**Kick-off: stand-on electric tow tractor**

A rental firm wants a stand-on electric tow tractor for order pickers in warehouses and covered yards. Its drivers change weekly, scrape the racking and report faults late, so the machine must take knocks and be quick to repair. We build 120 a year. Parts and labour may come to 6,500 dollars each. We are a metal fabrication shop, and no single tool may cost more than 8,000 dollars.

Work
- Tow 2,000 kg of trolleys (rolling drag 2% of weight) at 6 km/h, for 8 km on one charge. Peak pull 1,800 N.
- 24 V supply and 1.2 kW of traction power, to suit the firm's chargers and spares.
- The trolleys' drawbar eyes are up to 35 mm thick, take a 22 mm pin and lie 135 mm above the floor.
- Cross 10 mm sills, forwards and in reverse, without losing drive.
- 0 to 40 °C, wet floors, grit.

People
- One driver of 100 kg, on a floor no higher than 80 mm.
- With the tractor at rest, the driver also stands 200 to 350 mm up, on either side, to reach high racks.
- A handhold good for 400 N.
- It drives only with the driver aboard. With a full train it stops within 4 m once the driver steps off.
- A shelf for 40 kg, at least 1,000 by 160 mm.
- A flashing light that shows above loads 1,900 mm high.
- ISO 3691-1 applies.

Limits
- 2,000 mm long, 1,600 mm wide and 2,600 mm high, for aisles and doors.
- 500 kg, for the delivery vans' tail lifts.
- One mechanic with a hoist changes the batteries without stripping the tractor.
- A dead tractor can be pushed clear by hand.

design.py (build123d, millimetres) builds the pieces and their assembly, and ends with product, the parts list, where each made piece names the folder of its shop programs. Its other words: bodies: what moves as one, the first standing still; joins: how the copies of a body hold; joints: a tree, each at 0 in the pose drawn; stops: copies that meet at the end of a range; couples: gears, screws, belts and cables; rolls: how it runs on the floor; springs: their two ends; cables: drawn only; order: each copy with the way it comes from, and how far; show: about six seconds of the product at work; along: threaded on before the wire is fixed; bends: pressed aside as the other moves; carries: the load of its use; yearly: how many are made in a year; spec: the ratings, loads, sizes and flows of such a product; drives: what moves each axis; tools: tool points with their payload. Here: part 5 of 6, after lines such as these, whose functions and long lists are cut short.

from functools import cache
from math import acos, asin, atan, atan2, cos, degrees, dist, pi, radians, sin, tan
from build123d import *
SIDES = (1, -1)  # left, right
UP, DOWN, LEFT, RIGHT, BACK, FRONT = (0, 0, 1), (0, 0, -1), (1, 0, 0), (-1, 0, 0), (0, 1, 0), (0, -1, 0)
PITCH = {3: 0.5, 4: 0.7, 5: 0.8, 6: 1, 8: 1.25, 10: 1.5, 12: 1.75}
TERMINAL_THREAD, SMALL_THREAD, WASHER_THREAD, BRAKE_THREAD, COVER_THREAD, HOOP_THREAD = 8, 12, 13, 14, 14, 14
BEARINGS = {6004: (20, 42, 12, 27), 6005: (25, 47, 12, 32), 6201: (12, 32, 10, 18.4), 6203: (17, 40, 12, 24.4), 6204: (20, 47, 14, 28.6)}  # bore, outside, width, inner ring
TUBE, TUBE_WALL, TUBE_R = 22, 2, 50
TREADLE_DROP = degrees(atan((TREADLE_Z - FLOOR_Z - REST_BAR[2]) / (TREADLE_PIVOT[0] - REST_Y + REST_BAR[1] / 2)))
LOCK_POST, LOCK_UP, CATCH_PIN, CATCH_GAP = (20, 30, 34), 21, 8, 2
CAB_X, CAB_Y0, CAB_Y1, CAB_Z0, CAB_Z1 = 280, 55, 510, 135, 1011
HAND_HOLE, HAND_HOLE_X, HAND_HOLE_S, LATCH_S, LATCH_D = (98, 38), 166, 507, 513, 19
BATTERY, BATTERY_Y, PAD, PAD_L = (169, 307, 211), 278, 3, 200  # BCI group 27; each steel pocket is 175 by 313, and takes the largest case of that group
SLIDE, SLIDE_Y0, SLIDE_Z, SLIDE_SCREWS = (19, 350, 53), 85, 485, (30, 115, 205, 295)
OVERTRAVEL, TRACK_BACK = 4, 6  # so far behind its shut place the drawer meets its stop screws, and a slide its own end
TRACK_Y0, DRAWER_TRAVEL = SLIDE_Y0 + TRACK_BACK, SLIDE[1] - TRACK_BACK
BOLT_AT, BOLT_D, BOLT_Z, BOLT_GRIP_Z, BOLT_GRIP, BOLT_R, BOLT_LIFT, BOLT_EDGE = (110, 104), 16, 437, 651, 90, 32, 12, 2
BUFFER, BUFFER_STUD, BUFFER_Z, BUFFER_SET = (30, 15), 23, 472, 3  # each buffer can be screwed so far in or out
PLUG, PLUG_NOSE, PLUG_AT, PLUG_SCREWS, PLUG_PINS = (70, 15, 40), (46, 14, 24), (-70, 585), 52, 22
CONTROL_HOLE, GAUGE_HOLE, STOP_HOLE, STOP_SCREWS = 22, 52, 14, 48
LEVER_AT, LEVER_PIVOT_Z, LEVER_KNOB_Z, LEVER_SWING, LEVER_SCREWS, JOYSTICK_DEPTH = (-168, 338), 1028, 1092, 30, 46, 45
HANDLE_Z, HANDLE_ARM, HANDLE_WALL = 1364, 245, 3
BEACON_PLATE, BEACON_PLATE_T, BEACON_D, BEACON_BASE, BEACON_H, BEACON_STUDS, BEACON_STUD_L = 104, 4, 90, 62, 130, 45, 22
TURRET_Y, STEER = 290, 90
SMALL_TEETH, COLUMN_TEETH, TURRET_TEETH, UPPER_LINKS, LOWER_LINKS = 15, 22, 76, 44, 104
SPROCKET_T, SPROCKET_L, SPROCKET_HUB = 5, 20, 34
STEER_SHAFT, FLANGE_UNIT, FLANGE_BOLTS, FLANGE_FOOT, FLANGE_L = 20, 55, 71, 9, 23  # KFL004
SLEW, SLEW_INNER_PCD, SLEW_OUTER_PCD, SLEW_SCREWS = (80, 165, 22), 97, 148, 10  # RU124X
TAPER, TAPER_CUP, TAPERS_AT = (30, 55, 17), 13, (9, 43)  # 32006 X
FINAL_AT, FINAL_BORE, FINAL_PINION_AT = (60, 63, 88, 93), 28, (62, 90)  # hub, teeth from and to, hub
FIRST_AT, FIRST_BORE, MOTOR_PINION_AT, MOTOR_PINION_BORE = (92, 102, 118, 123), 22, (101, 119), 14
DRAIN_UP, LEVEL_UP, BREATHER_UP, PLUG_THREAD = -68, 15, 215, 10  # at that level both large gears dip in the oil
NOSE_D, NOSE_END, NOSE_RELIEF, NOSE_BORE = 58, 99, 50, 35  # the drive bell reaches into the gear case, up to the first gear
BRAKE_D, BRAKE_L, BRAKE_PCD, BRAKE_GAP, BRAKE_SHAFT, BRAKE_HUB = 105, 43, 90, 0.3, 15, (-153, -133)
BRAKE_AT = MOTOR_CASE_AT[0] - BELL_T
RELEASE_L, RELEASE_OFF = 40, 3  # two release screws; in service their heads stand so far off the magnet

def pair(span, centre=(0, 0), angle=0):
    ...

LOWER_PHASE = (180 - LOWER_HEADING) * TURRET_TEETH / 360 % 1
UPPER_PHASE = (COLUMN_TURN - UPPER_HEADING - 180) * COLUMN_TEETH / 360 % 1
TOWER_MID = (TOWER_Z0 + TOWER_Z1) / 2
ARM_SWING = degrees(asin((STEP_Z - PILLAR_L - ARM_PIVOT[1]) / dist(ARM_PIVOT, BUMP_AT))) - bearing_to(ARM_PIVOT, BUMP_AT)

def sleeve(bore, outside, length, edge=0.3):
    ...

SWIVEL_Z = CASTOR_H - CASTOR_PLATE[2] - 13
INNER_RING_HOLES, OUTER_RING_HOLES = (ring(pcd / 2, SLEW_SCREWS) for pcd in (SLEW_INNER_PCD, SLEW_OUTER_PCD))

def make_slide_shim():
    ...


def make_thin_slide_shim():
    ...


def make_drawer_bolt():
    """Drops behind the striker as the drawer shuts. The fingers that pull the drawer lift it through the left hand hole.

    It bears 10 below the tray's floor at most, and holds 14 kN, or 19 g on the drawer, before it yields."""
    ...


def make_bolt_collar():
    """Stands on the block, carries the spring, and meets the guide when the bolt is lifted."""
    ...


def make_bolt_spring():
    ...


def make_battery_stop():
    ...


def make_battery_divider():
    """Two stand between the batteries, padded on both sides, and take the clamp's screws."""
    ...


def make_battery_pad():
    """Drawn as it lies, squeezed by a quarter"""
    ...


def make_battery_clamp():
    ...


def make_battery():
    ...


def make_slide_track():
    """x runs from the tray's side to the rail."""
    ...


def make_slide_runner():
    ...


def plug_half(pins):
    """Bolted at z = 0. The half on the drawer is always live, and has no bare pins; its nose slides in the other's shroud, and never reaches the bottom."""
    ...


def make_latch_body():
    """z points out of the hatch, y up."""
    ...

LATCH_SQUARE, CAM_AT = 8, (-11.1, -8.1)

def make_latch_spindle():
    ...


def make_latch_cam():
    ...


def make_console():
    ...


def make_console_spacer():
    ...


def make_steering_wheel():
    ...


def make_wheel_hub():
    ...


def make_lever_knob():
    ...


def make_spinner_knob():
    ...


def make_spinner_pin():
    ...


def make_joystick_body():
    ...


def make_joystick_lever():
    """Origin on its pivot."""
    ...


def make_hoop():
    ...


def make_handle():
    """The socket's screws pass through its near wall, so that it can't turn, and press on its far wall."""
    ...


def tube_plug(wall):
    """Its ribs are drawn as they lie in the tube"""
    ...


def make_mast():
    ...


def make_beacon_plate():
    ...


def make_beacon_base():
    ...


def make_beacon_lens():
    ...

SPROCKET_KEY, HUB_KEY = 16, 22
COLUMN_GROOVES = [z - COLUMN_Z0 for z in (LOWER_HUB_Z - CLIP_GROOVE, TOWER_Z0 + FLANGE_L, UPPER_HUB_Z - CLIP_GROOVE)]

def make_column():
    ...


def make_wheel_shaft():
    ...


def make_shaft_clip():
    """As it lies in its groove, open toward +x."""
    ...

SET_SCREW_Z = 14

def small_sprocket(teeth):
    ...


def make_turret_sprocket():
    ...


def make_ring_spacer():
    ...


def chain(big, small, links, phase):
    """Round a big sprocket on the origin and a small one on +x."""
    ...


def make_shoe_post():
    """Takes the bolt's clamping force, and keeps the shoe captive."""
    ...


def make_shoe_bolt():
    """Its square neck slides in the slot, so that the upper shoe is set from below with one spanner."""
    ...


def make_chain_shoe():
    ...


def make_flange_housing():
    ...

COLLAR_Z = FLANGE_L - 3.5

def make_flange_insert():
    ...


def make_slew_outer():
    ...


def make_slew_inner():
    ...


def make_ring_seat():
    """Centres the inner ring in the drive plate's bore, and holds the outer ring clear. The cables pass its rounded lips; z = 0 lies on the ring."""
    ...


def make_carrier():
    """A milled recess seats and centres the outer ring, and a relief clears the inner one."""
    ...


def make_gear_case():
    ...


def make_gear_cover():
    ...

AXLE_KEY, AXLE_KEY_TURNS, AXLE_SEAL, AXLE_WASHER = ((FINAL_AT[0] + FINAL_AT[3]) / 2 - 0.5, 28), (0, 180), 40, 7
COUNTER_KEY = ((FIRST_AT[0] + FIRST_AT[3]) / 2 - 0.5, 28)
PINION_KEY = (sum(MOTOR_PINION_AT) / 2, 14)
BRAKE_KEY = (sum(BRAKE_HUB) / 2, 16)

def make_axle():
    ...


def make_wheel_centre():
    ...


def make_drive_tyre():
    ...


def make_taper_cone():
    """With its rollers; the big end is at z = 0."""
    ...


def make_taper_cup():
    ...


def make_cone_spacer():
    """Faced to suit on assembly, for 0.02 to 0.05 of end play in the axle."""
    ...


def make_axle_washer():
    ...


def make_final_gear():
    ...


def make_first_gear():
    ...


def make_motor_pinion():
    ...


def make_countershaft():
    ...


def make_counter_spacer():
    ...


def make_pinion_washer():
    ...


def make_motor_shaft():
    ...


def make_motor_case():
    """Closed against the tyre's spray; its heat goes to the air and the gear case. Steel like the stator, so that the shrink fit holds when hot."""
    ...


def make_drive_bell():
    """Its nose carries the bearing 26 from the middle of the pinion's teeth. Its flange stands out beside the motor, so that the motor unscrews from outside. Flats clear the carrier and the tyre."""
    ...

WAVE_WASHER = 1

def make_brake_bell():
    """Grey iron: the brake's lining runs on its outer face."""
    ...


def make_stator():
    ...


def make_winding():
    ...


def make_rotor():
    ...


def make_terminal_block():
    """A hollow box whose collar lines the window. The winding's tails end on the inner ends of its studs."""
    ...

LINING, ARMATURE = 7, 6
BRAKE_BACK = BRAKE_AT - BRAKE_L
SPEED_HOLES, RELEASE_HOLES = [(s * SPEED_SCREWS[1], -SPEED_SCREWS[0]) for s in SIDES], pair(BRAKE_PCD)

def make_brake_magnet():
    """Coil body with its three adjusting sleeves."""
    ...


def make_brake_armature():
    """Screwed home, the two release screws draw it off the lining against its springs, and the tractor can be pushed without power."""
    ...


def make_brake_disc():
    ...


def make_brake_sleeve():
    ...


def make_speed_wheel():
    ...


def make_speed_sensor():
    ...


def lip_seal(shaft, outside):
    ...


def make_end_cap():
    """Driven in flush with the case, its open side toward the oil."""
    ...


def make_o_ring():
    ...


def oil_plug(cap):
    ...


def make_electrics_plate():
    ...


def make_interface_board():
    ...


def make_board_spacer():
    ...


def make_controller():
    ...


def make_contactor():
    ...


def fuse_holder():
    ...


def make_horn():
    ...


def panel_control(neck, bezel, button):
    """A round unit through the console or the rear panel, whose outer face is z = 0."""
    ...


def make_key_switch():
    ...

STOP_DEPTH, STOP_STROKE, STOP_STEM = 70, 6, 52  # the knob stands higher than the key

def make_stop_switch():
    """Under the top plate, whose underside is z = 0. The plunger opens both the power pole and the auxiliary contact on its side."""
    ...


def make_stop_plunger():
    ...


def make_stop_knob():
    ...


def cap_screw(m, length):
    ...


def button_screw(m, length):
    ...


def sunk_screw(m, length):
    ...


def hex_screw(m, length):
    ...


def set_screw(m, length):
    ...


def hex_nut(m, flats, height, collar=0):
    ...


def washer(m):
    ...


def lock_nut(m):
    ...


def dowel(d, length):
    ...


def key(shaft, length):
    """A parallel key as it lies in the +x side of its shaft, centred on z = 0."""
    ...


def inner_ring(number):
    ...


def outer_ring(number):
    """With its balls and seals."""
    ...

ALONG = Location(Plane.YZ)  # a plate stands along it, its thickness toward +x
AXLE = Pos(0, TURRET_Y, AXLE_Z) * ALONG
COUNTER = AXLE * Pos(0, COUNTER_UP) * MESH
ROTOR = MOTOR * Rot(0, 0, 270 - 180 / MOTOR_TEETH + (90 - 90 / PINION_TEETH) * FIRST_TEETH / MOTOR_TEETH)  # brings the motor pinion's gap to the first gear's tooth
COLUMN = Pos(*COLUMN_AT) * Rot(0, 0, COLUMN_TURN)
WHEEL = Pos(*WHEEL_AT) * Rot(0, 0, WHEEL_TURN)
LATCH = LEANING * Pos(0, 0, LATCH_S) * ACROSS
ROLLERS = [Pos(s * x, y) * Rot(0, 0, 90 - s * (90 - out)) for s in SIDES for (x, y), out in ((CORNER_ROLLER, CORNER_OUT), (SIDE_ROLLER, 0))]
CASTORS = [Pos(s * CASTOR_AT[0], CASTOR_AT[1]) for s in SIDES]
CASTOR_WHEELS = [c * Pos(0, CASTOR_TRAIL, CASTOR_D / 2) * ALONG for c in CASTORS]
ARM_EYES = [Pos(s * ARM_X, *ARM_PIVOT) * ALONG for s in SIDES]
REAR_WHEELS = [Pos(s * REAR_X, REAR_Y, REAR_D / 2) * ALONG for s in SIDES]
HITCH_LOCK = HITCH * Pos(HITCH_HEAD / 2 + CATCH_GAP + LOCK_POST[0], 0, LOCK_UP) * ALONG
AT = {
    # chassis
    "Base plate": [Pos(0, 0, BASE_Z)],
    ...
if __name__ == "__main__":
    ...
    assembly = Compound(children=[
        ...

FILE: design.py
        *[place * make_drawer_bolt() for place in AT["Drawer bolt"]],  # Drawer bolt
        *[place * make_bolt_collar() for place in AT["Bolt collar"]],  # Bolt collar
        *[place * set_screw(5, 5) for place in AT["Bolt screw"]],  # Bolt screw
        *[place * make_bolt_spring() for place in AT["Bolt spring"]],  # Bolt spring
        *[place * make_battery_stop() for place in AT["Battery stop"]],  # Battery stop
        *[place * make_battery_divider() for place in AT["Battery divider"]],  # Battery divider
        *[place * make_battery_pad() for place in AT["Battery pad"]],  # Battery pad
        *[place * make_battery() for place in AT["Battery"]],  # Battery
        *[place * make_battery_clamp() for place in AT["Battery clamp"]],  # Battery clamp
        *[place * cap_screw(6, 30) for place in AT["Clamp screw"]],  # Clamp screw
        *[place * make_slide_track() for place in AT["Slide track"]],  # Slide track
        *[place * make_slide_runner() for place in AT["Slide runner"]],  # Slide runner
        *[place * make_slide_shim() for place in AT["Slide shim"]],  # Slide shim
        *[place * make_thin_slide_shim() for place in AT["Thin slide shim"]],  # Thin slide shim
        *[place * button_screw(5, 12) for place in AT["Track screw"]],  # Track screw
        *[place * button_screw(5, 12) for place in AT["Runner screw"]],  # Runner screw
        *[place * plug_half(False) for place in AT["Battery socket"]],  # Battery socket
        *[place * plug_half(True) for place in AT["Battery plug"]],  # Battery plug
        *[place * button_screw(5, 10) for place in AT["Battery socket screw"]],  # Battery socket screw
        *[place * button_screw(5, 12) for place in AT["Plug screw"]],  # Plug screw
        *[place * make_latch_body() for place in AT["Latch body"]],  # Latch body
        *[place * make_latch_spindle() for place in AT["Latch spindle"]],  # Latch spindle
        *[place * make_latch_cam() for place in AT["Latch cam"]],  # Latch cam
        *[place * button_screw(5, 8) for place in AT["Cam screw"]],  # Cam screw
        *[place * hex_nut(LATCH_D, 22, 4) for place in AT["Latch nut"]],  # Latch nut
        *[place * make_console() for place in AT["Console"]],  # Console
        *[place * make_console_spacer() for place in AT["Console spacer"]],  # Console spacer
        *[place * cap_screw(5, 35) for place in AT["Console screw"]],  # Console screw
        *[place * make_steering_wheel() for place in AT["Steering wheel"]],  # Steering wheel
        *[place * make_wheel_hub() for place in AT["Wheel hub"]],  # Wheel hub
        *[place * sunk_screw(5, 16) for place in AT["Hub screw"]],  # Hub screw
        *[place * sunk_screw(8, 20) for place in AT["Wheel centre screw"]],  # Wheel centre screw
        *[place * make_spinner_pin() for place in AT["Spinner pin"]],  # Spinner pin
        *[place * sunk_screw(6, 25) for place in AT["Spinner screw"]],  # Spinner screw
        *[place * make_spinner_knob() for place in AT["Spinner knob"]],  # Spinner knob
        *[place * make_joystick_body() for place in AT["Joystick body"]],  # Joystick body
        *[place * make_joystick_lever() for place in AT["Joystick lever"]],  # Joystick lever
        *[place * cap_screw(4, 8) for place in AT["Joystick screw"]],  # Joystick screw
        *[place * make_lever_knob() for place in AT["Lever knob"]],  # Lever knob
        *[place * make_hoop() for place in AT["Hoop"]],  # Hoop
        *[place * cap_screw(8, 16) for place in AT["Hoop screw"]],  # Hoop screw
        *[place * make_handle() for place in AT["Handle"]],  # Handle
        *[place * tube_plug(HANDLE_WALL) for place in AT["Handle plug"]],  # Handle plug
        *[place * tube_plug(TUBE_WALL) for place in AT["Rim plug"]],  # Rim plug
        *[place * make_mast() for place in AT["Mast"]],  # Mast
        *[place * make_beacon_plate() for place in AT["Beacon plate"]],  # Beacon plate
        *[place * make_beacon_base() for place in AT["Beacon base"]],  # Beacon base
        *[place * make_beacon_lens() for place in AT["Beacon lens"]],  # Beacon lens
        *[place * lock_nut(5) for place in AT["Beacon nut"]],  # Beacon nut
        *[place * make_column() for place in AT["Column"]],  # Column
        *[place * make_wheel_shaft() for place in AT["Wheel shaft"]],  # Wheel shaft
        *[place * small_sprocket(SMALL_TEETH) for place in AT["Small sprocket"]],  # Small sprocket
        *[place * small_sprocket(COLUMN_TEETH) for place in AT["Column sprocket"]],  # Column sprocket
        *[place * key(STEER_SHAFT, SPROCKET_KEY) for place in AT["Sprocket key"]],  # Sprocket key
        *[place * key(STEER_SHAFT, HUB_KEY) for place in AT["Hub key"]],  # Hub key
        *[place * set_screw(5, 6) for place in AT["Sprocket screw"]],  # Sprocket screw
        *[place * make_shaft_clip() for place in AT["Shaft clip"]],  # Shaft clip
        *[place * make_flange_housing() for place in AT["Flange housing"]],  # Flange housing
        *[place * make_flange_insert() for place in AT["Flange insert"]],  # Flange insert
        *[place * set_screw(5, 5) for place in AT["Collar screw"]],  # Collar screw
        *[place * cap_screw(8, 20) for place in AT["Column foot screw"]],  # Column foot screw
        *[place * cap_screw(8, 25) for place in AT["Column head screw"]],  # Column head screw
        *[place * cap_screw(8, 35) for place in AT["Wheel bearing screw"]],  # Wheel bearing screw
        *[place * lock_nut(8) for place in AT["Flange nut"]],  # Flange nut
        *[place * chain(TURRET_TEETH, SMALL_TEETH, LOWER_LINKS, LOWER_PHASE) for place in AT["Lower chain"]],  # Lower chain
        *[place * chain(COLUMN_TEETH, SMALL_TEETH, UPPER_LINKS, UPPER_PHASE) for place in AT["Upper chain"]],  # Upper chain
        *[place * make_chain_shoe() for place in AT["Chain shoe"]],  # Chain shoe
        *[place * make_shoe_post() for place in AT["Shoe post"]],  # Shoe post
        *[place * cap_screw(8, 55) for place in AT["Shoe screw"]],  # Shoe screw
        *[place * make_shoe_bolt() for place in AT["Shoe bolt"]],  # Shoe bolt
        *[place * washer(8) for place in AT["Shoe washer"]],  # Shoe washer
        *[place * lock_nut(8) for place in AT["Shoe nut"]],  # Shoe nut
        *[place * make_slew_outer() for place in AT["Slewing ring outer"]],  # Slewing ring outer
        *[place * make_slew_inner() for place in AT["Slewing ring inner"]],  # Slewing ring inner
        *[place * make_ring_seat() for place in AT["Ring seat"]],  # Ring seat
        *[place * cap_screw(5, 25) for place in AT["Outer ring screw"]],  # Outer ring screw
        *[place * washer(5) for place in AT["Inner ring washer"]],  # Inner ring washer
        *[place * cap_screw(5, 25) for place in AT["Inner ring screw"]],  # Inner ring screw
        *[place * make_carrier() for place in AT["Carrier"]],  # Carrier
        *[place * sunk_screw(10, 25) for place in AT["Carrier screw"]],  # Carrier screw
        *[place * dowel(6, 16) for place in AT["Carrier dowel"]],  # Carrier dowel
        *[place * make_turret_sprocket() for place in AT["Turret sprocket"]],  # Turret sprocket
        *[place * make_ring_spacer() for place in AT["Ring spacer"]],  # Ring spacer
        *[place * button_screw(6, 25) for place in AT["Ring screw"]],  # Ring screw
        *[place * make_gear_case() for place in AT["Gear case"]],  # Gear case
        *[place * make_gear_cover() for place in AT["Gear cover"]],  # Gear cover
        *[place * cap_screw(6, 20) for place in AT["Cover screw"]],  # Cover screw
        *[place * dowel(6, 16) for place in AT["Cover dowel"]],  # Cover dowel
        *[place * oil_plug(0) for place in AT["Oil plug"]],  # Oil plug
        *[place * oil_plug(8) for place in AT["Breather"]],  # Breather
        *[place * make_axle() for place in AT["Axle"]],  # Axle
        *[place * lip_seal(AXLE_SEAL, TAPER[1]) for place in AT["Axle seal"]],  # Axle seal
        *[place * make_taper_cone() for place in AT["Taper cone"]],  # Taper cone
        *[place * make_taper_cup() for place in AT["Taper cup"]],  # Taper cup
        *[place * make_cone_spacer() for place in AT["Cone spacer"]],  # Cone spacer
        *[place * make_final_gear() for place in AT["Final gear"]],  # Final gear
        *[place * key(FINAL_BORE, AXLE_KEY[1]) for place in AT["Axle key"]],  # Axle key
        *[place * make_axle_washer() for place in AT["Axle washer"]],  # Axle washer
        *[place * sunk_screw(10, 25) for place in AT["Axle screw"]],  # Axle screw
        *[place * make_wheel_centre() for place in AT["Wheel centre"]],  # Wheel centre
        *[place * make_drive_tyre() for place in AT["Drive tyre"]],  # Drive tyre
        *[place * hex_screw(10, 25) for place in AT["Wheel bolt"]],  # Wheel bolt
        *[place * make_countershaft() for place in AT["Countershaft"]],  # Countershaft
        *[place * make_first_gear() for place in AT["First gear"]],  # First gear
        *[place * key(FIRST_BORE, COUNTER_KEY[1]) for place in AT["Counter key"]],  # Counter key
        *[place * make_counter_spacer() for place in AT["Counter spacer"]],  # Counter spacer
        *[place * inner_ring(6004) for place in AT["Counter bearing inner"]],  # Counter bearing inner
        *[place * outer_ring(6004) for place in AT["Counter bearing outer"]],  # Counter bearing outer
        *[place * make_end_cap() for place in AT["End cap"]],  # End cap
        *[place * make_motor_case() for place in AT["Motor case"]],  # Motor case
        *[place * make_drive_bell() for place in AT["Drive bell"]],  # Drive bell
        *[place * make_brake_bell() for place in AT["Brake bell"]],  # Brake bell
        *[place * cap_screw(5, 20) for place in AT["Drive bell screw"]],  # Drive bell screw
        *[place * cap_screw(5, 25) for place in AT["Brake bell screw"]],  # Brake bell screw
        *[place * cap_screw(6, 30) for place in AT["Motor screw"]],  # Motor screw
        *[place * make_o_ring() for place in AT["Pilot O-ring"]],  # Pilot O-ring
        *[place * lip_seal(BEARINGS[6005][0], NOSE_BORE) for place in AT["Motor seal"]],  # Motor seal
        *[place * make_stator() for place in AT["Stator"]],  # Stator
        *[place * make_winding() for place in AT["Winding head"]],  # Winding head
        *[place * make_rotor() for place in AT["Rotor"]],  # Rotor
        *[place * make_motor_shaft() for place in AT["Motor shaft"]],  # Motor shaft
        *[place * inner_ring(6005) for place in AT["Drive end bearing inner"]],  # Drive end bearing inner
        *[place * outer_ring(6005) for place in AT["Drive end bearing outer"]],  # Drive end bearing outer
        *[place * inner_ring(6203) for place in AT["Brake end bearing inner"]],  # Brake end bearing inner
        *[place * outer_ring(6203) for place in AT["Brake end bearing outer"]],  # Brake end bearing outer
        *[place * sleeve(34, 39.5, WAVE_WASHER, 0) for place in AT["Wave washer"]],  # Wave washer
        *[place * make_motor_pinion() for place in AT["Motor pinion"]],  # Motor pinion
        *[place * key(MOTOR_PINION_BORE, PINION_KEY[1]) for place in AT["Pinion key"]],  # Pinion key
        *[place * make_pinion_washer() for place in AT["Pinion washer"]],  # Pinion washer
        *[place * sunk_screw(5, 14) for place in AT["Pinion screw"]],  # Pinion screw
        *[place * make_terminal_block() for place in AT["Terminal block"]],  # Terminal block
        *[place * cap_screw(4, 30) for place in AT["Terminal screw"]],  # Terminal screw
        *[place * make_brake_magnet() for place in AT["Brake magnet"]],  # Brake magnet
        *[place * make_brake_armature() for place in AT["Brake armature"]],  # Brake armature
        *[place * cap_screw(5, RELEASE_L) for place in AT["Brake release screw"]],  # Brake release screw
        *[place * make_brake_disc() for place in AT["Brake disc"]],  # Brake disc
        *[place * key(BRAKE_SHAFT, BRAKE_KEY[1]) for place in AT["Brake key"]],  # Brake key
        *[place * cap_screw(5, 55) for place in AT["Brake screw"]],  # Brake screw
        *[place * make_brake_sleeve() for place in AT["Brake sleeve"]],  # Brake sleeve
        *[place * make_speed_wheel() for place in AT["Speed wheel"]],  # Speed wheel
        *[place * button_screw(5, 12) for place in AT["Speed wheel screw"]],  # Speed wheel screw
        *[place * make_speed_sensor() for place in AT["Speed sensor"]],  # Speed sensor
        *[place * cap_screw(4, 12) for place in AT["Speed sensor screw"]],  # Speed sensor screw
        *[place * make_electrics_plate() for place in AT["Electrics plate"]],  # Electrics plate
        *[place * button_screw(6, 14) for place in AT["Electrics plate screw"]],  # Electrics plate screw
        *[place * make_controller() for place in AT["Controller"]],  # Controller
        *[place * cap_screw(6, 18) for place in AT["Controller screw"]],  # Controller screw
        *[place * make_contactor() for place in AT["Contactor"]],  # Contactor
        *[place * fuse_holder() for place in AT["Main fuse"]],  # Main fuse
        *[place * fuse_holder() for place in AT["Charge fuse"]],  # Charge fuse
        *[place * make_horn() for place in AT["Horn"]],  # Horn
        *[place * cap_screw(5, 12) for place in AT["Unit screw"]],  # Unit screw
        *[place * make_interface_board() for place in AT["Interface board"]],  # Interface board
        *[place * make_board_spacer() for place in AT["Board spacer"]],  # Board spacer
        *[place * cap_screw(3, 20) for place in AT["Board screw"]],  # Board screw
        *[place * make_key_switch() for place in AT["Key switch"]],  # Key switch
        *[place * panel_control(CONTROL_HOLE, 30, 22) for place in AT["Horn button"]],  # Horn button
        *[place * panel_control(CONTROL_HOLE, 34, 26) for place in AT["Charging socket"]],  # Charging socket
        *[place * panel_control(GAUGE_HOLE, 60, 54) for place in AT["Charge gauge"]],  # Charge gauge
        *[place * hex_nut(CONTROL_HOLE, 27, 5) for place in AT["Control nut"]],  # Control nut

        *[place * hex_nut(GAUGE_HOLE, 60, 6) for place in AT["Gauge nut"]],  # Gauge nut
        *[place * make_stop_switch() for place in AT["Stop switch"]],  # Stop switch
        *[place * make_stop_plunger() for place in AT["Stop plunger"]],  # Stop plunger
        *[place * make_stop_knob() for place in AT["Stop knob"]],  # Stop knob
        *[place * button_screw(5, 12) for place in AT["Stop switch screw"]],  # Stop switch screw
    ])


# ================================================================ Pieces
MADE = {  # material and finish: pieces
    ("mild steel S235", "#c3c7cc paint"): ["Base plate", "Lower rail", "Upper rail", "Post", "Bulkhead", "Leg", "Cheek", "Step plate", "Stringer", "Joist", "Bearer",
        "Rest bar", "Rear wall", "Wheel plate", "Lower rim", "Shelf post", "Shelf prop", "Shelf rim", "Shelf plate", "Hitch beam", "Crossmember", "Hitch plate", "Hitch jaw",
        "Lock post", "Roller bracket", "Roller plate", "Roller boss", "Fender pin", "Last post", "Step rib", "Droop boss"],
    ("rubber NBR", "#3c3b40 rubber"): ["Step mat", "Shelf mat", "Deck mat", "Treadle mat"],
    ("mild steel S235", "zinc steel"): ["Deck plate", "Treadle", "Treadle arm", "Treadle rod", "Battery clamp", "Turret sprocket", "Speed wheel"],
    ("mild steel S235", "#82858a paint"): ["Beacon plate"],
    ("structural steel S355", "#82858a paint"): ["Handle", "Mast"],
    ("structural steel S355", "zinc steel"): ["Carrier", "Ring seat"],
    ("structural steel S355", "#45484d paint"): ["Drive plate", "Striker", "Motor case", "Left arm", "Right arm", "Arm eye"],
    ("steel DC01", "zinc steel"): ["Slide shim", "Thin slide shim", "Presence shim"],
    ("steel C45", "zinc steel"): ["Arm pin"],
    ("structural steel S355", "blackened steel"): ["Drawer bolt"],
    ("mild steel S235", "#45484d paint"): ["Top plate", "Left upright", "Right upright", "Rear upright", "Ledge", "Drawer rail", "Plug bracket", "Socket", "Socket stay",
        "Stop pin", "Buffer lug"],
    ("steel DC01", "#f28a1e paint"): ["Front shell", "Left panel", "Right panel", "Rear panel", "Hatch", "Tray"],
    ("mild steel S235", "#f28a1e paint"): ["Battery stop", "Battery divider", "Bolt block", "Bolt guide", "Panel hook"],
    ("steel DC01", "#33373d paint"): ["Kick panel"],
    ("mild steel S235", "black paint"): ["Hoop"],
    ("aluminium 5052-H32", "aluminium"): ["Tread strip", "Electrics plate"],
    ("acetal (POM)", "black plastic"): ["Pivot block", "Fender roller", "Steering wheel", "Lever knob", "Chain shoe", "Console spacer", "Cable cleat"],
    ("ABS", "#1d1e21 plastic"): ["Console"],
    ("free-cutting steel 11SMnPb30", "zinc steel"): ["Roller spacer", "Roller washer", "Fender washer", "Rear spacer", "Castor pillar", "Bolt collar",
        "Shoe post", "Wheel hub", "Ring spacer", "Brake sleeve"],
    ("free-cutting steel 11SMnPb30", "steel"): ["Cone spacer", "Counter spacer", "Axle washer", "Pinion washer"],
    ("steel C45", "steel"): ["Rear axle", "Column", "Wheel shaft"],
    ("alloy steel 42CrMo4", "steel"): ["Axle", "Motor shaft"],
    ("alloy steel 42CrMo4", "zinc steel"): ["Hitch pin"],
    ("case-hardening steel 16MnCr5", "steel"): ["Final gear", "First gear", "Motor pinion", "Countershaft"],
    ("cast iron", "#45484d paint"): ["Gear case", "Gear cover"],
    ("aluminium 6061-T6", "aluminium"): ["Drive bell"],
    ("cast iron", "blackened steel"): ["Brake bell"],
    ("spring steel", "zinc steel"): ["Treadle spring", "Castor spring", "Bolt spring"],
    ("FR4", "green"): ["Interface board"],
}
# Every screw in the drive unit, the steering, the castors, the wheels, the rollers and the drawer is coated with thread locker (DIN 267-27).
STANDARD = {
    "Deck screw": "ISO7380 M8x16", "Strip screw": "ISO7380 M4x8", "Pivot screw": "ISO10642 M5x25", "Presence screw": "ISO4762 M4x12", "Kick panel screw": "ISO7380 M5x8",
    "Stop switch screw": "ISO7380 M5x12", "Rear panel screw": "ISO7380 M5x8", "Cam screw": "ISO7380 M5x8", "Roller bolt": "ISO4017 M12x55",
    "Fender screw": "ISO7380 M6x14", "Rear axle screw": "ISO7380 M10x20", "Arm pin screw": "ISO7380 M10x20", "Shell screw": "ISO4762 M6x14",
    "Step screw": "ISO7380 M8x16", "Castor screw": "ISO4762 M10x30", "Mast screw": "ISO4026 M6x6", "Handle screw": "ISO4026 M6x25", "Cleat screw": "ISO10642 M4x35",
    "Spinner screw": "ISO10642 M6x25", "Tower screw": "ISO4762 M12x30", "Electrics plate screw": "ISO7380 M6x14", "Side panel screw": "ISO7380 M5x10",
    "Strap screw": "ISO7380 M5x10", "Track screw": "ISO7380 M5x12", "Battery socket screw": "ISO7380 M5x10", "Runner screw": "ISO7380 M5x12",
    "Plug screw": "ISO7380 M5x12", "Console screw": "ISO4762 M5x35", "Hub screw": "ISO10642 M5x16", "Wheel centre screw": "ISO10642 M8x20",
    "Joystick screw": "ISO4762 M4x8", "Hoop screw": "ISO4762 M8x16", "Beacon nut": "ISO7040 M5", "Sprocket screw": "ISO4026 M5x6", "Collar screw": "ISO4026 M5x5",
    "Column foot screw": "ISO4762 M8x20", "Column head screw": "ISO4762 M8x25", "Motor screw": "ISO4762 M6x30", "Wheel bearing screw": "ISO4762 M8x35",
    "Shoe screw": "ISO4762 M8x55", "Outer ring screw": "ISO4762 M5x25", "Inner ring screw": "ISO4762 M5x25", "Carrier screw": "ISO10642 M10x25",
    "Ring screw": "ISO7380 M6x25", "Cover screw": "ISO4762 M6x20", "Axle screw": "ISO10642 M10x25", "Wheel bolt": "ISO4017 M10x25", "Drive bell screw": "ISO4762 M5x20",
    "Brake bell screw": "ISO4762 M5x25", "Pinion screw": "ISO10642 M5x14", "Terminal screw": "ISO4762 M4x30", "Speed sensor screw": "ISO4762 M4x12",
    "Brake screw": "ISO4762 M5x55", "Speed wheel screw": "ISO7380 M5x12", "Controller screw": "ISO4762 M6x18", "Unit screw": "ISO4762 M5x12",
    "Board screw": "ISO4762 M3x20", "Flange nut": "ISO7040 M8", "Shoe nut": "ISO7040 M8", "Clamp screw": "ISO4762 M6x30", "Shell nut": "CLINCH M6",
    "Strip nut": "CLINCH M4", "Kick panel washer": "ISO7089 M5", "Shoe washer": "ISO7089 M8", "Drawer stop screw": "ISO4026 M10x40", "Cover dowel": "ISO2338 6x16",
    "Castor nut": "ISO7040 M10", "Droop screw": "ISO4017 M10x60", "Droop washer": "ISO7089 M10", "Droop nut": "ISO4032 M10", "Bolt screw": "ISO4026 M5x5",
    "Buffer nut": "ISO4032 M8", "Drawer stop nut": "ISO4032 M10", "Tower washer": "ISO7089 M12", "Inner ring washer": "ISO7089 M5", "Carrier dowel": "ISO2338 6x16",
    "Roller bearing inner": "BEARING 6201", "Roller bearing outer": "BEARING 6201", "Rear bearing inner": "BEARING 6204", "Rear bearing outer": "BEARING 6204",
    "Counter bearing inner": "BEARING 6004", "Counter bearing outer": "BEARING 6004", "Drive end bearing inner": "BEARING 6005",
    "Drive end bearing outer": "BEARING 6005", "Brake end bearing inner": "BEARING 6203", "Brake end bearing outer": "BEARING 6203",
}


def thread(m, z0, z1, male=False, at=(0, 0), pitch=None):
    return {"male": male, "d": m, "pitch": pitch or PITCH[m], "from": [*at, z0], "to": [*at, z1]}


def cross_thread(m, start, end):
    return {"male": False, "d": m, "pitch": PITCH[m], "from": start, "to": end}


def unit(name, finish, grams, threads=(), **more):
    return {"bought": name, "finish": finish, "grams": grams, **({"threads": list(threads)} if threads else {}), **more}


def panel_unit(name, finish, grams, neck=CONTROL_HOLE):
    return unit(name, finish, grams, [thread(neck, 0, -14, True, pitch=1)])


CASTOR = "swivel castor 160 x 46, grey rubber, plate 135 x 110, 300 kg"
REAR_WHEEL = "wheel 200 x 46, grey rubber on nylon, seats for 6204, 350 kg"
SLIDE_UNIT = "full-extension telescopic slide 350, with end stops, lock-out and release lever, 120 kg a pair"
CONNECTOR = "two-pole floating blind-mate battery connector 160 A, contact travel 24"
PLUNGER = "indexing plunger M12, pin 8, stroke 8, spring return"
CAM_LOCK = "quarter-turn cam lock with detents"
JOYSTICK = "single-axis Hall joystick 5 V, spring centred"
SPINNER = "revolving knob 42, tapped M6"
FLANGE_BEARING = "flange bearing unit KFL004"
SLEWING_RING = "sealed crossed roller slewing bearing RU124X, 80 x 165 x 22"
MOTOR_SET = "frameless induction motor 24 V 1.2 kW, 3100 rpm, with thermistor"
DRIVE_WHEEL = "bolt-on drive wheel 230 x 75, polyurethane bonded to iron, bore 50, 5 holes on 80"
BRAKE = "spring-applied disc brake 12 N m, 24 V 25 W, with two self-locking release screws"
BEACON_UNIT = "LED flashing beacon 24 V 5 W"
DISCONNECT = "emergency stop disconnect switch 24 V 125 A, latching, with a positively opened auxiliary break contact 24 V 5 A"
SLIDE_THREADS = {name: [cross_thread(5, [x0, y, 0], [x1, y, 0]) for y in SLIDE_SCREWS] for name, x0, x1 in (("track", SLIDE[0], SLIDE[0] - 5), ("runner", 0, SLIDE[0] - 5.1))}
PLUG_THREADS = [thread(5, 0, 10, at=p) for p in pair(PLUG_SCREWS)]
SPROCKET_THREAD = [cross_thread(5, [0, SPROCKET_HUB / 2, SET_SCREW_Z], [0, STEER_SHAFT / 2, SET_SCREW_Z])]

UNITS = {
    "Presence sensor": unit("flat inductive proximity sensor 24 V PNP, 8 high, range 5 mm, with make and break outputs", "black plastic", 30),
    "Antistatic strap": unit("antistatic earthing strap 25 x 3, conductive rubber with a copper core", "black rubber", 18, material="rubber NR"),
    "Guide roller": unit("polyurethane guide roller 80 x 34, seats for 6201", "#b06c2c plastic", 170),
    "Rear tyre": unit(REAR_WHEEL, "#85807e rubber", 650),
    "Rear hub": unit(REAR_WHEEL, "black plastic", 600),
    "Castor plate": unit(CASTOR, "zinc steel", 800),
    "Castor fork": unit(CASTOR, "zinc steel", 950),
    "Castor hub": unit(CASTOR, "#3f4250 plastic", 380),
    "Castor tyre": unit(CASTOR, "#6c686c rubber", 520),
    "Stop sleeve": unit("rubber bush 20 x 32 x 14", "black rubber", 8, material="rubber NBR"),
    "Arm bush": unit("flanged wrapped plain bush 20 x 23 x 16.5, PTFE lined", "bronze", 16),
    "Drawer buffer": unit("cylindrical rubber buffer 30 x 15, stud M8x23, 250 N/mm", "black rubber", 30, [thread(8, -BUFFER[1], -BUFFER[1] - BUFFER_STUD, True)], material="rubber NR"),
    "Shaft clip": unit("circlip DIN 471 20 x 1.2", "blackened steel", 1.3, material="spring steel"),
    "Shoe bolt": unit("cup square bolt DIN 603 M8x55", "zinc steel", 28, [thread(8, -33, -55, True)]),
    "Riser grommet": unit("rubber grommet for a hole of 14 in plate 10", "black rubber", 2, material="rubber NBR"),
    "Lead grommet": unit("rubber grommet for a hole of 14 in plate 5", "black rubber", 1.5, material="rubber NBR"),
    "Battery pad": unit("self-adhesive foam rubber strip 20 x 4", "black rubber", 3, material="foam"),
    "Strap washer": unit("washer DIN 7349 5.3", "zinc steel", 2.4),
    "Catch body": unit(PLUNGER, "zinc steel", 18, [thread(12, 0, -LOCK_POST[0], True)]),
    "Catch pin": unit(PLUNGER, "black plastic", 22),
    "Panel fastener": unit("slotted panel screw M5, head 24", "blackened steel", 14, [thread(5, 0, -8, True)]),
    "Battery": unit("AGM lead-acid deep-cycle battery 12 V 105 Ah, group 27", "#202124 plastic", 30200),
    "Slide track": unit(SLIDE_UNIT, "zinc steel", 720, SLIDE_THREADS["track"]),
    "Slide runner": unit(SLIDE_UNIT, "zinc steel", 680, SLIDE_THREADS["runner"]),
    "Battery plug": unit(CONNECTOR + ", plug", "red plastic", 130, PLUG_THREADS),
    "Battery socket": unit(CONNECTOR + ", socket", "red plastic", 130, PLUG_THREADS),
    "Latch body": unit(CAM_LOCK, "black plastic", 30, [thread(LATCH_D, 0, -8, True, pitch=1)]),
    "Latch spindle": unit(CAM_LOCK, "blackened steel", 10, [thread(5, CAM_AT[0] + 0.3, CAM_AT[0] + 10)]),
    "Latch cam": unit("offset cam for a quarter-turn lock, square 8", "zinc steel", 28),
    "Latch nut": unit("panel nut M19x1", "zinc steel", 5, [thread(LATCH_D, 0, 4, pitch=1)]),
    "Spinner pin": unit(SPINNER, "blackened steel", 28, [thread(6, 0, SMALL_THREAD)]),
    "Spinner knob": unit(SPINNER, "black plastic", 55),
    "Joystick body": unit(JOYSTICK, "black plastic", 160),
    "Joystick lever": unit(JOYSTICK, "blackened steel", 50, [thread(8, LEVER_KNOB_Z - LEVER_PIVOT_Z, LEVER_KNOB_Z - LEVER_PIVOT_Z + 16, True)]),
    "Handle plug": unit("ribbed tube plug 22 x 3", "black plastic", 3, material="LDPE"),
    "Rim plug": unit("ribbed tube plug 22 x 2", "black plastic", 3, material="LDPE"),
    "Beacon base": unit(BEACON_UNIT, "black plastic", 190, [thread(5, 0, -BEACON_STUD_L, True, at=p) for p in pair(BEACON_STUDS, angle=45)]),
    "Beacon lens": unit(BEACON_UNIT, "#ff7a10 plastic", 60, material="PC"),
    "Small sprocket": unit("sprocket 06B-1, 15 teeth, bore 20 with keyway", "blackened steel", 105, SPROCKET_THREAD),
    "Column sprocket": unit("sprocket 06B-1, 22 teeth, bore 20 with keyway", "blackened steel", 190, SPROCKET_THREAD),
    "Sprocket key": unit("parallel key DIN 6885 6x6x16", "steel", 4),
    "Hub key": unit("parallel key DIN 6885 6x6x22", "steel", 6),
    "Axle key": unit("parallel key DIN 6885 8x7x28", "steel", 11),
    "Counter key": unit("parallel key DIN 6885 6x6x28", "steel", 8),
    "Pinion key": unit("parallel key DIN 6885 5x5x14", "steel", 3),
    "Brake key": unit("parallel key DIN 6885 5x5x16", "steel", 3),
    "Flange housing": unit(FLANGE_BEARING, "zinc", 130),
    "Flange insert": unit(FLANGE_BEARING, "steel", 60, [cross_thread(5, [0, 15, COLLAR_Z], [0, STEER_SHAFT / 2, COLLAR_Z])]),
    "Lower chain": unit(f"roller chain 06B-1, {LOWER_LINKS} links", "blackened steel", 410),
    "Upper chain": unit(f"roller chain 06B-1, {UPPER_LINKS} links", "blackened steel", 170),
    "Slewing ring outer": unit(SLEWING_RING, "steel", 1500),
    "Slewing ring inner": unit(SLEWING_RING, "steel", 1100, [thread(5, SLEW[2], 0, at=p) for p in INNER_RING_HOLES]),
    "Oil plug": unit("magnetic oil plug M10x1, taper thread coated with sealant", "zinc steel", 11, [thread(PLUG_THREAD, 0, -8, True, pitch=1)]),
    "Breather": unit("breather plug M10x1", "brass", 15, [thread(PLUG_THREAD, 0, -8, True, pitch=1)]),
    "Axle seal": unit("radial shaft seal 40 x 55 x 7", "black rubber", 15, material="rubber NBR"),
    "End cap": unit("sealing end cap VK 30 x 4, rubber on a steel cup", "black rubber", 6, material="rubber NBR"),
    "Motor seal": unit("radial shaft seal 25 x 35 x 7", "black rubber", 8, material="rubber NBR"),
    "Pilot O-ring": unit("O-ring 56 x 2", "black rubber", 1, material="rubber NBR"),
    "Taper cone": unit("taper roller bearing 32006 X", "steel", 115),
    "Taper cup": unit("taper roller bearing 32006 X", "steel", 55),
    "Wheel centre": unit(DRIVE_WHEEL, "#45484d paint", 4700),
    "Drive tyre": unit(DRIVE_WHEEL, "#29292c rubber", 1300),
    "Stator": unit(MOTOR_SET, "blackened steel", 4000),
    "Winding head": unit(MOTOR_SET, "copper", 450),
    "Rotor": unit(MOTOR_SET, "steel", 1800),
    "Wave washer": unit("bearing preload wave washer 34 x 39.5, 3 high when free", "blackened steel", 2, flexible=True),
    "Terminal block": unit("sealed motor terminal box, 3 studs M6, 160 A, with glands for the sensor leads", "black plastic", 110),
    "Brake magnet": unit(BRAKE, "zinc steel", 1250, [thread(4, BRAKE_BACK, BRAKE_BACK + 10, at=p) for p in SPEED_HOLES]),
    "Brake armature": unit(BRAKE, "blackened steel", 330, [thread(5, BRAKE_AT - LINING - ARMATURE, BRAKE_AT - LINING, at=p) for p in RELEASE_HOLES]),
    "Brake release screw": unit(BRAKE, "zinc steel", 7, [thread(5, 22 - RELEASE_L, -RELEASE_L, True)]),
    "Brake disc": unit(BRAKE, "#5a4632 plastic", 120),
    "Speed sensor": unit("two-channel Hall gear tooth sensor 12 V", "black plastic", 15),
    "Board spacer": unit("nylon spacer 3.4 x 7 x 12", "white plastic", 0.4, material="PA6"),
    "Controller": unit("AC traction controller 24 V 200 A", "black plastic", 1700),
    "Contactor": unit("main contactor 24 V 125 A, coil 8 W", "black plastic", 400),
    "Main fuse": unit("strip fuse 100 A in its holder", "black plastic", 110),
    "Charge fuse": unit("strip fuse 30 A in its holder", "black plastic", 110),
    "Horn": unit("horn 24 V 20 W", "black plastic", 180),
    "Key switch": panel_unit("key switch 22 mm, 24 V 6 A", "chrome", 60),
    "Horn button": panel_unit("push button switch 22 mm, 24 V 3 A", "black plastic", 25),
    "Charging socket": panel_unit("keyed charging socket 22 mm, 24 V 30 A, with a break contact that the plug opens", "black plastic", 35),
    "Charge gauge": panel_unit("battery gauge and hour meter 52 mm, 24 V 1 W", "black plastic", 80, GAUGE_HOLE),
    "Control nut": unit("panel nut M22x1", "black plastic", 3, [thread(CONTROL_HOLE, 0, 5, pitch=1)]),
    "Gauge nut": unit("panel nut M52x1", "black plastic", 8, [thread(GAUGE_HOLE, 0, 6, pitch=1)]),
    "Stop switch": unit(DISCONNECT, "black plastic", 380, [thread(5, 0, -10, at=p) for p in pair(STOP_SCREWS)]),
    "Stop plunger": unit(DISCONNECT, "steel", 50, [thread(8, STOP_STEM + 10, STOP_STEM, True)]),
    "Stop knob": unit("mushroom knob 44, M8", "red plastic", 28, [thread(8, 0, 13)]),
}
PIECES = {name: {"folder": name.lower().replace(" ", "_"), "material": material, "finish": finish} for (material, finish), names in MADE.items() for name in names}
PIECES |= {name: {"bought": standard, "finish": "steel" if "BEARING" in standard or "dowel" in name else "zinc steel"} for name, standard in STANDARD.items()} | UNITS


# ================================================================ Bodies, joins and joints
def copies(*names):
    """Every copy of these pieces; a name with its number stands for itself."""
    return [copy for name in names for copy in ([f"{name}-{k + 1}" for k in range(len(AT[name]))] if name in AT else [name])]


def share(k, parts, *names):
    """The copies that belong to the k-th of so many like groups."""
    return [copy for name in names for i, copy in enumerate(copies(name)) if i * parts // len(AT[name]) == k]


def joined(how, first, *others):
    """Joins the copies of one piece to those of each other piece, in like shares."""
    a = copies(first)
    return [[a[i * len(a) // n], b[i * len(b) // n], how] for b in map(copies, others) for n in [max(len(a), len(b))] for i in range(n)]


def spot(place):
    return list(place.position)


def axis(place):
    return list(place.z_axis.direction)


def hinge(name, on, place, moves=None, **more):
    return {"name": name, "type": "hinge", "on": on, "moves": moves or name, "at": spot(place), "axis": axis(place), **more}


def slide(name, on, place, way, travel, back=0, **more):
    return {"name": name, "type": "slide", "on": on, "moves": name, "at": spot(place), "axis": way, "range": [-back, travel], **more}


HANDS = ("left", "right")
ROLLER_NAMES = [f"{hand} {where} roller" for hand in HANDS for where in ("corner", "side")]
COLUMN_CLIPS = copies("Shaft clip")[:len(COLUMN_GROOVES)]
BODIES = {
    "frame": ["Base plate-1"],
    "turret": copies("Slewing ring outer", "Outer ring screw", "Carrier", "Carrier screw", "Carrier dowel", "Turret sprocket", "Ring spacer", "Ring screw", "Gear case", "Gear cover", "Cover screw", "Cover dowel",
                     "Oil plug", "Breather", "Axle seal", "End cap", "Taper cup", "Counter bearing outer", "Motor case", "Drive bell", "Brake bell", "Drive bell screw", "Brake bell screw", "Motor screw",
                     "Pilot O-ring", "Motor seal", "Stator", "Winding head", "Drive end bearing outer", "Brake end bearing outer", "Wave washer", "Terminal block", "Terminal screw",
                     "Brake magnet", "Brake armature", "Brake release screw", "Brake screw", "Speed sensor", "Speed sensor screw") + share(1, 2, "Cable cleat", "Cleat screw"),
    "drive wheel": copies("Axle", "Taper cone", "Cone spacer", "Final gear", "Axle key", "Axle washer", "Axle screw", "Wheel centre", "Drive tyre", "Wheel bolt"),
    "countershaft": copies("Countershaft", "First gear", "Counter key", "Counter spacer", "Counter bearing inner"),
    "rotor": copies("Motor shaft", "Rotor", "Drive end bearing inner", "Brake end bearing inner", "Motor pinion", "Pinion key", "Pinion washer", "Pinion screw", "Brake disc", "Brake key",
                    "Brake sleeve", "Speed wheel", "Speed wheel screw"),
    "column": copies("Column", "Small sprocket-1", "Column sprocket", "Sprocket key-1", "Sprocket key-2", "Sprocket screw-1", "Sprocket screw-3") + COLUMN_CLIPS
    + share(0, 2, "Flange insert", "Collar screw"),
    "steering wheel": copies("Wheel shaft", "Small sprocket-2", "Sprocket key-3", "Sprocket screw-2", "Shaft clip-4", "Hub key", "Wheel hub", "Steering wheel", "Hub screw", "Wheel centre screw", "Spinner pin", "Spinner screw")
    + share(1, 2, "Flange insert", "Collar screw"),
    "spinner": copies("Spinner knob"),
    "travel lever": copies("Joystick lever", "Lever knob"),
    "treadle": copies("Treadle", "Treadle arm", "Treadle rod", "Treadle mat"),
    "drawer": copies("Tray", "Hatch", "Bolt block", "Bolt guide", "Battery stop", "Battery divider", "Battery pad", "Battery", "Battery clamp", "Clamp screw", "Slide runner", "Runner screw",
                     "Battery socket", "Battery socket screw", "Latch body", "Latch nut"),
    "drawer catch": copies("Drawer bolt", "Bolt collar", "Bolt screw"),
    "latch": copies("Latch spindle", "Latch cam", "Cam screw"),
    "hitch pin": copies("Hitch pin"),
    "hitch lock": copies("Catch pin"),
    "emergency stop": copies("Stop plunger", "Stop knob"),
    **{name: share(k, 4, "Guide roller", "Roller bearing outer") for k, name in enumerate(ROLLER_NAMES)},
}
JOINTS = [
    hinge("steer", "frame", AT["Slewing ring outer"][0], "turret", range=[-STEER, STEER]),
    hinge("drive wheel", "turret", AXLE),
    hinge("countershaft", "turret", COUNTER * Pos(0, 0, FINAL_PINION_AT[1])),
    hinge("rotor", "turret", ROTOR),
    hinge("column", "frame", COLUMN * Pos(0, 0, TOWER_MID)),
    hinge("steering wheel", "frame", WHEEL * Pos(0, 0, CAB_Z1)),
    hinge("spinner", "steering wheel", AT["Spinner knob"][0]),
    # The lever keeps no setting: a spring in the unit returns it to the middle
    hinge("travel lever", "frame", AT["Joystick lever"][0] * ALONG, range=[-LEVER_SWING, LEVER_SWING], holds_by=["Joystick body-1", "Joystick lever-1"]),
    hinge("treadle", "frame", AT["Treadle rod"][0], range=[0, TREADLE_DROP]),
    slide("drawer", "frame", Pos(0, BATTERY_Y, SLIDE_Z), FRONT, DRAWER_TRAVEL, OVERTRAVEL, after={"latch": 90, "drawer catch": BOLT_LIFT}, holds_by=["Slide track-1", "Slide runner-1"]),
    # The bolt holds the drawer when the tractor brakes or runs into something; the latch only locks the hatch.
    slide("drawer catch", "drawer", AT["Bolt collar"][0], UP, BOLT_LIFT),
    hinge("latch", "drawer", LATCH, range=[0, 90], holds_by=["Latch body-1", "Latch spindle-1"]),
    slide("hitch pin", "frame", AT["Hitch pin"][0], UP, 90, comes_out=True, after={"hitch lock": CATCH_PIN}, holds_by="hand"),
    slide("hitch lock", "frame", HITCH_LOCK, LEFT, CATCH_PIN, holds_by=["Catch body-1", "Catch pin-1"]),
    slide("emergency stop", "frame", AT["Stop knob"][0], DOWN, STOP_STROKE, holds_by=["Stop switch-1", "Stop plunger-1"]),
    *[hinge(name, "frame", place) for name, place in zip(ROLLER_NAMES, AT["Guide roller"])],
]
for k, hand in enumerate(HANDS):
    BODIES |= {
        f"{hand} rear wheel": share(k, 2, "Rear tyre", "Rear hub", "Rear bearing outer"),
        f"{hand} castor lift": copies(f"{hand.title()} arm") + share(k, 2, "Arm eye", "Arm bush", "Castor plate", "Castor screw", "Castor nut"),
        f"{hand} castor swivel": share(k, 2, "Castor fork"),
        f"{hand} castor wheel": share(k, 2, "Castor hub", "Castor tyre"),
        f"{hand} rear roller": share(k, 2, "Fender roller"),
    }
    JOINTS += [
        hinge(f"{hand} rear wheel", "frame", REAR_WHEELS[k]),
        hinge(f"{hand} castor lift", "frame", ARM_EYES[k], range=[0, ARM_SWING]),  # gives way to sills and crests
        hinge(f"{hand} castor swivel", f"{hand} castor lift", CASTORS[k] * Pos(0, 0, SWIVEL_Z)),
        hinge(f"{hand} castor wheel", f"{hand} castor swivel", CASTOR_WHEELS[k]),
        hinge(f"{hand} rear roller", "frame", AT["Fender roller"][k]),
    ]

JOINS = [
    # chassis, MIG welded in a jig
    *joined("weld", "Base plate", "Lower rail", "Bulkhead", "Leg", "Cheek", "Stringer", "Joist", "Bearer", "Rest bar", "Rear wall", "Wheel plate", "Hitch beam", "Crossmember", "Hitch plate", "Roller bracket"),
    *joined("weld", "Post", "Lower rail", "Upper rail"),
    *joined("weld", "Last post", "Lower rail", "Upper rail"),
    *joined("weld", "Step plate", "Step rib", "Droop boss"),
    *joined("weld", "Bulkhead", "Step rib"),
    *joined("weld", "Upper rail", "Step plate", "Bulkhead"),
    *joined("weld", "Cheek", "Leg", "Bulkhead"),
    *joined("weld", "Stringer", "Rear wall"),
    *joined("weld", "Bulkhead", "Stringer-1", "Stringer-3"),
    *joined("weld", "Rear wall", "Wheel plate", "Hitch beam"),
    *joined("weld", "Hitch beam", "Crossmember", "Hitch plate"),
    *joined("weld", "Hitch plate", "Hitch jaw"),
    *joined("weld", "Hitch jaw-2", "Lock post"),
    *joined("weld", "Lower rim", "Wheel plate-2", "Wheel plate-4", "Shelf post", "Shelf prop"),
    *joined("weld", "Shelf plate", "Shelf post", "Shelf prop", "Shelf rim"),
    *joined("weld", "Roller plate", "Lower rail", "Roller bracket", "Roller boss"),
    *joined("weld", "Lower rail", "Fender pin"),
    *[[f"{name}-1", f"{name}-2", "weld"] for name in ("Lower rail", "Upper rail", "Shelf rim")],
    # tower, drawer, treadle, castor arms, side panels and mast
    *joined("weld", "Drive plate", "Left upright", "Right upright", "Rear upright", "Drawer rail", "Plug bracket", "Buffer lug", "Stop pin", "Striker"),
    *joined("weld", "Top plate", "Left upright", "Right upright", "Rear upright", "Socket"),
    *joined("weld", "Ledge", "Rear upright"),
    *joined("weld", "Socket", "Socket stay"),
    *[[f"{name}-{k + 1}", f"{hand.title()} upright-1", "weld"] for name in ("Ledge", "Socket stay") for k, hand in enumerate(HANDS)],
    *joined("weld", "Tray", "Hatch", "Battery stop", "Battery divider", "Bolt block", "Bolt guide"),
    *joined("weld", "Bolt block", "Battery stop-2"),
    *joined("weld", "Treadle arm", "Treadle", "Treadle rod"),
    *[join for k, hand in enumerate(HANDS) for name, piece in (("arm", "Arm eye"), ("panel", "Panel hook")) for join in joined("weld", f"{hand.title()} {name}", *share(k, 2, piece))],
    *joined("weld", "Mast", "Beacon plate"),
    # mats, buffers and sealant
    *[join for name, under in (("Step mat", "Step plate"), ("Shelf mat", "Shelf plate"), ("Deck mat", "Deck plate"), ("Treadle mat", "Treadle")) for join in joined("glue", name, under)],
    *joined("glue", "Stop pin", "Stop sleeve"),
    *[[steel, pad, "glue"] for steel, pad in zip(copies("Battery stop") + sorted(2 * copies("Battery divider")), copies("Battery pad"))],
    *joined("glue", "Gear case", "Gear cover"),  # anaerobic flange sealant, which parts again when the screws are out
    # pressed seats
    *joined("press", "Guide roller", "Roller bearing outer"),
    *joined("press", "Rear hub", "Rear bearing outer"),
    *joined("press", "Rear axle", "Rear bearing inner"),
    *joined("press", "Gear case", "Taper cup", "Axle seal", "End cap", "Counter bearing outer-1", "Cover dowel", "Carrier dowel"),
    *joined("press", "Axle", "Taper cone", "Final gear"),
    *joined("press", "Countershaft", "Counter bearing inner", "First gear"),
    *joined("press", "Arm eye", "Arm bush"),
    *joined("press", "Motor shaft", "Rotor", "Drive end bearing inner", "Brake end bearing inner"),
    *joined("press", "Drive bell", "Drive end bearing outer", "Motor seal"),
    *joined("press", "Motor case", "Stator"),  # shrunk in, with the case hot
    *joined("press", "Front shell", "Shell nut"),
    *joined("press", "Deck plate", "Strip nut"),
    *joined("press", "Handle", "Handle plug"),
    *joined("press", "Lower rim", "Rim plug"),
]


# ================================================================ Order of assembly
def put(way, travel, *names):
    return {"put": copies(*names), "from": way, "travel": travel}


def each(way, travel, *names):
    return [put(way, travel, copy) for copy in copies(*names)]


def place_of(copy):
    name, _, number = copy.rpartition("-")
    return AT[name][int(number) - 1]


def axially(travel, *names, way=UP):
    """Each copy comes in along that way of its own; like copies on one line of approach go in together."""
    steps = []
    for name in names:
        lines = {}
        for copy in copies(name):
            direction = (Location((0, 0, 0), place_of(copy).orientation) * Pos(*way)).position
            lines.setdefault(tuple(round(v, 5) for v in direction), []).append(copy)
        steps += [put(line, travel, *together) for line, together in lines.items()]
    return steps


def via(path, *names):
    """Several straight moves, from the piece's place outward."""
    return {"put": copies(*names), "path": path}


def along(place, travel):
    return [v * travel for v in axis(place)]


def group(name, *steps):
    return {"group": name, "steps": list(steps)}


def first(*names):
    return {"put": copies(*names)}


def bearing(name, k):
    return f"{name} bearing inner-{k}", f"{name} bearing outer-{k}"


# Each weldment is coated before anything is fitted to it. The harness is laid before the cleats are closed and the drawer goes in.
ORDER = [
    # chassis weldment
    first("Base plate"), *each(UP, 60, "Lower rail"), *each(UP, 400, "Leg", "Bulkhead", "Cheek"), *each(UP, 120, "Rear wall", "Stringer", "Joist", "Bearer", "Rest bar", "Hitch beam", "Wheel plate", "Crossmember"),
    put(UP, 180, "Hitch plate"), *each(BACK, 60, "Hitch jaw"), put(UP, 30, "Lock post"), put(UP, 60, "Roller plate"), put(UP, 40, "Roller boss"), put(UP, 100, "Roller bracket"), put(UP, 80, "Fender pin"),
    put(UP, 250, "Post", "Last post"), put(UP, 60, "Step rib"), *each(UP, 160, "Upper rail", "Step plate"), put(DOWN, 30, "Droop boss"),
    *each(UP, 160, "Lower rim", "Shelf post", "Shelf prop", "Shelf plate"), put(LEFT, 620, "Shelf rim-1"), put(RIGHT, 620, "Shelf rim-2"),
    # free wheels
    *[step for k, roller in enumerate(ROLLERS) for step in (
        group(f"roller {k + 1}", first(f"Guide roller-{k + 1}"), put(DOWN, 30, *bearing("Roller", 2 * k + 1)), put(UP, 40, f"Roller spacer-{k + 1}"), put(UP, 30, *bearing("Roller", 2 * k + 2))),
        put(list(roller.x_axis.direction), 120, f"@roller {k + 1}"))],
    *axially(80, "Roller washer", way=LEFT), *axially(70, "Roller bolt", "Fender roller", "Fender washer", "Fender screw"),
    *[step for k in range(2) for step in (
        group(f"rear wheel {k + 1}", first(*share(k, 2, "Rear hub", "Rear tyre")), put(LEFT, 80, f"Rear axle-{k + 1}"), put(LEFT, 40, *bearing("Rear", 2 * k + 1)), put(RIGHT, 40, *bearing("Rear", 2 * k + 2)),
              *axially(20, *share(k, 2, "Rear spacer"))),
        put(UP, 300, f"@rear wheel {k + 1}"))],
    *axially(30, "Rear axle screw"),
    # Each arm comes in between the front posts; the droop screw then draws it up against its springs.
    put(DOWN, 30, "Castor pillar"), *axially(30, "Step screw", "Rim plug"), put(DOWN, 40, "Castor spring"), put(DOWN, 15, "Droop nut"),
    *[step for k, (s, hand) in enumerate(zip(SIDES, HANDS)) for step in (
        group(f"{hand} arm", first(f"{hand.title()} arm"), put(FRONT, 30, f"Arm eye-{k + 1}"), *axially(25, *share(k, 2, "Arm bush")), put(LEFT, 130, f"Arm pin-{k + 1}"),
              put(UP, 40, *share(k, 2, "Castor screw"))),
        via([[0, 0, -50], [-40 * s, 0, 0], [0, -140, 0], [-65 * s, -130, 0], [0, -250, 0]], f"@{hand} arm"))],
    *[via([along(place_of(copy), 45), [0, -200, 0]], copy) for copy in copies("Arm pin screw")], *axially(70, "Droop washer", "Droop screw"),
    *[put(DOWN, 220, *share(k, 2, "Castor plate", "Castor fork", "Castor hub", "Castor tyre")) for k in range(2)],
    *[via([[0, 0, -18], [25 * s, 0, 0], [0, 0, -220]], *share(k, 4, "Castor nut")) for k, s in enumerate(2 * SIDES)],
    # deck
    put(FRONT, 15, "Lead grommet-1"), put(UP, 30, "Treadle spring"), *each(UP, 30, "Presence shim", "Presence sensor"), *axially(20, "Presence screw"),
    group("treadle", first("Treadle"), put(DOWN, 20, "Treadle arm"), put(BACK, 20, "Treadle rod"), put(LEFT, 30, "Pivot block-1"), put(RIGHT, 30, "Pivot block-2")),
    via([[0, 0, 60], [0, -20, 0], [0, 0, 300]], "@treadle"), *axially(35, "Pivot screw"),
    group("deck", first("Deck plate"), *axially(10, "Strip nut")), via([[0, 0, 20], [1400, 0, 0]], "@deck"), *axially(25, "Deck screw"), *axially(40, "Tread strip", "Strip screw"),
    put(DOWN, 100, "Antistatic strap"), *axially(15, "Strap washer", "Strap screw"), via([[0, 200, 0], [0, 0, 300]], "Kick panel"), *axially(15, "Kick panel washer", "Kick panel screw"),
    # motor
    group("rotor", first("Motor shaft"), put(RIGHT, 200, "Rotor"), put(LEFT, 100, *bearing("Drive end", 1)), put(RIGHT, 70, *bearing("Brake end", 1))),
    group("motor", first("Motor case"), put(RIGHT, 150, "Stator", "Winding head"), put(LEFT, 30, "Drive bell"), *axially(30, "Drive bell screw"), put(RIGHT, 260, "@rotor"), put(RIGHT, 60, "Wave washer"),
          put(RIGHT, 80, "Brake bell"), *axially(35, "Brake bell screw"), put(LEFT, 80, "Motor seal"), put(LEFT, 80, "Pilot O-ring"), *axially(15, "Pinion key", "Brake key", way=LEFT),
          *axially(25, "Motor pinion", "Pinion washer", "Pinion screw"), put(RIGHT, 60, "Brake disc", "Brake magnet", "Brake armature", "Brake release screw"), *axially(60, "Brake screw"),
          *each(RIGHT, 35, "Brake sleeve", "Speed wheel", "Speed wheel screw", "Speed sensor"), *axially(20, "Speed sensor screw")),
    # gearbox and turret
    group("countershaft", first("Countershaft"), *axially(15, "Counter key", way=LEFT), put(LEFT, 50, "First gear"), put(LEFT, 25, "Counter spacer"), put(LEFT, 20, *bearing("Counter", 2))),
    group("turret", first("Gear case"), put(LEFT, 100, *bearing("Counter", 1)), put(RIGHT, 40, "Taper cone-1", "Taper cup-1"), put(RIGHT, 20, "Axle seal"), put(RIGHT, 110, "Axle"), put(LEFT, 110, "Cone spacer"), put(LEFT, 100, "Taper cone-2", "Taper cup-2"),
          *[via([[0, 10 * s, 0], [80, 0, 0]], copy) for s, copy in zip(SIDES, copies("Axle key"))], *axially(80, "Final gear", "Axle washer", "Axle screw"),
          # An anvil backs the bearing's inner ring through the case's floor while the countershaft is pressed in; cap and wheel follow.
          put(LEFT, 100, "@countershaft"), put(RIGHT, 20, "End cap"), put(RIGHT, 100, "Wheel centre", "Drive tyre"), *axially(30, "Wheel bolt"),
          *axially(30, "Cover dowel", "Gear cover", "Cover screw", "Oil plug", "Breather"),
          put(RIGHT, 100, "@motor"), *axially(35, "Motor screw"), put(BACK, 20, "Terminal block"), *axially(35, "Terminal screw"),
          *axially(40, "Carrier dowel", "Carrier", "Carrier screw"), put(UP, 40, "Slewing ring outer", "Slewing ring inner"), *axially(40, "Outer ring screw", "Ring spacer", "Turret sprocket", "Ring screw", "Ring seat"),
          *each(BACK, 40, *share(1, 2, "Cable cleat")), *axially(40, *share(1, 2, "Cleat screw"))),
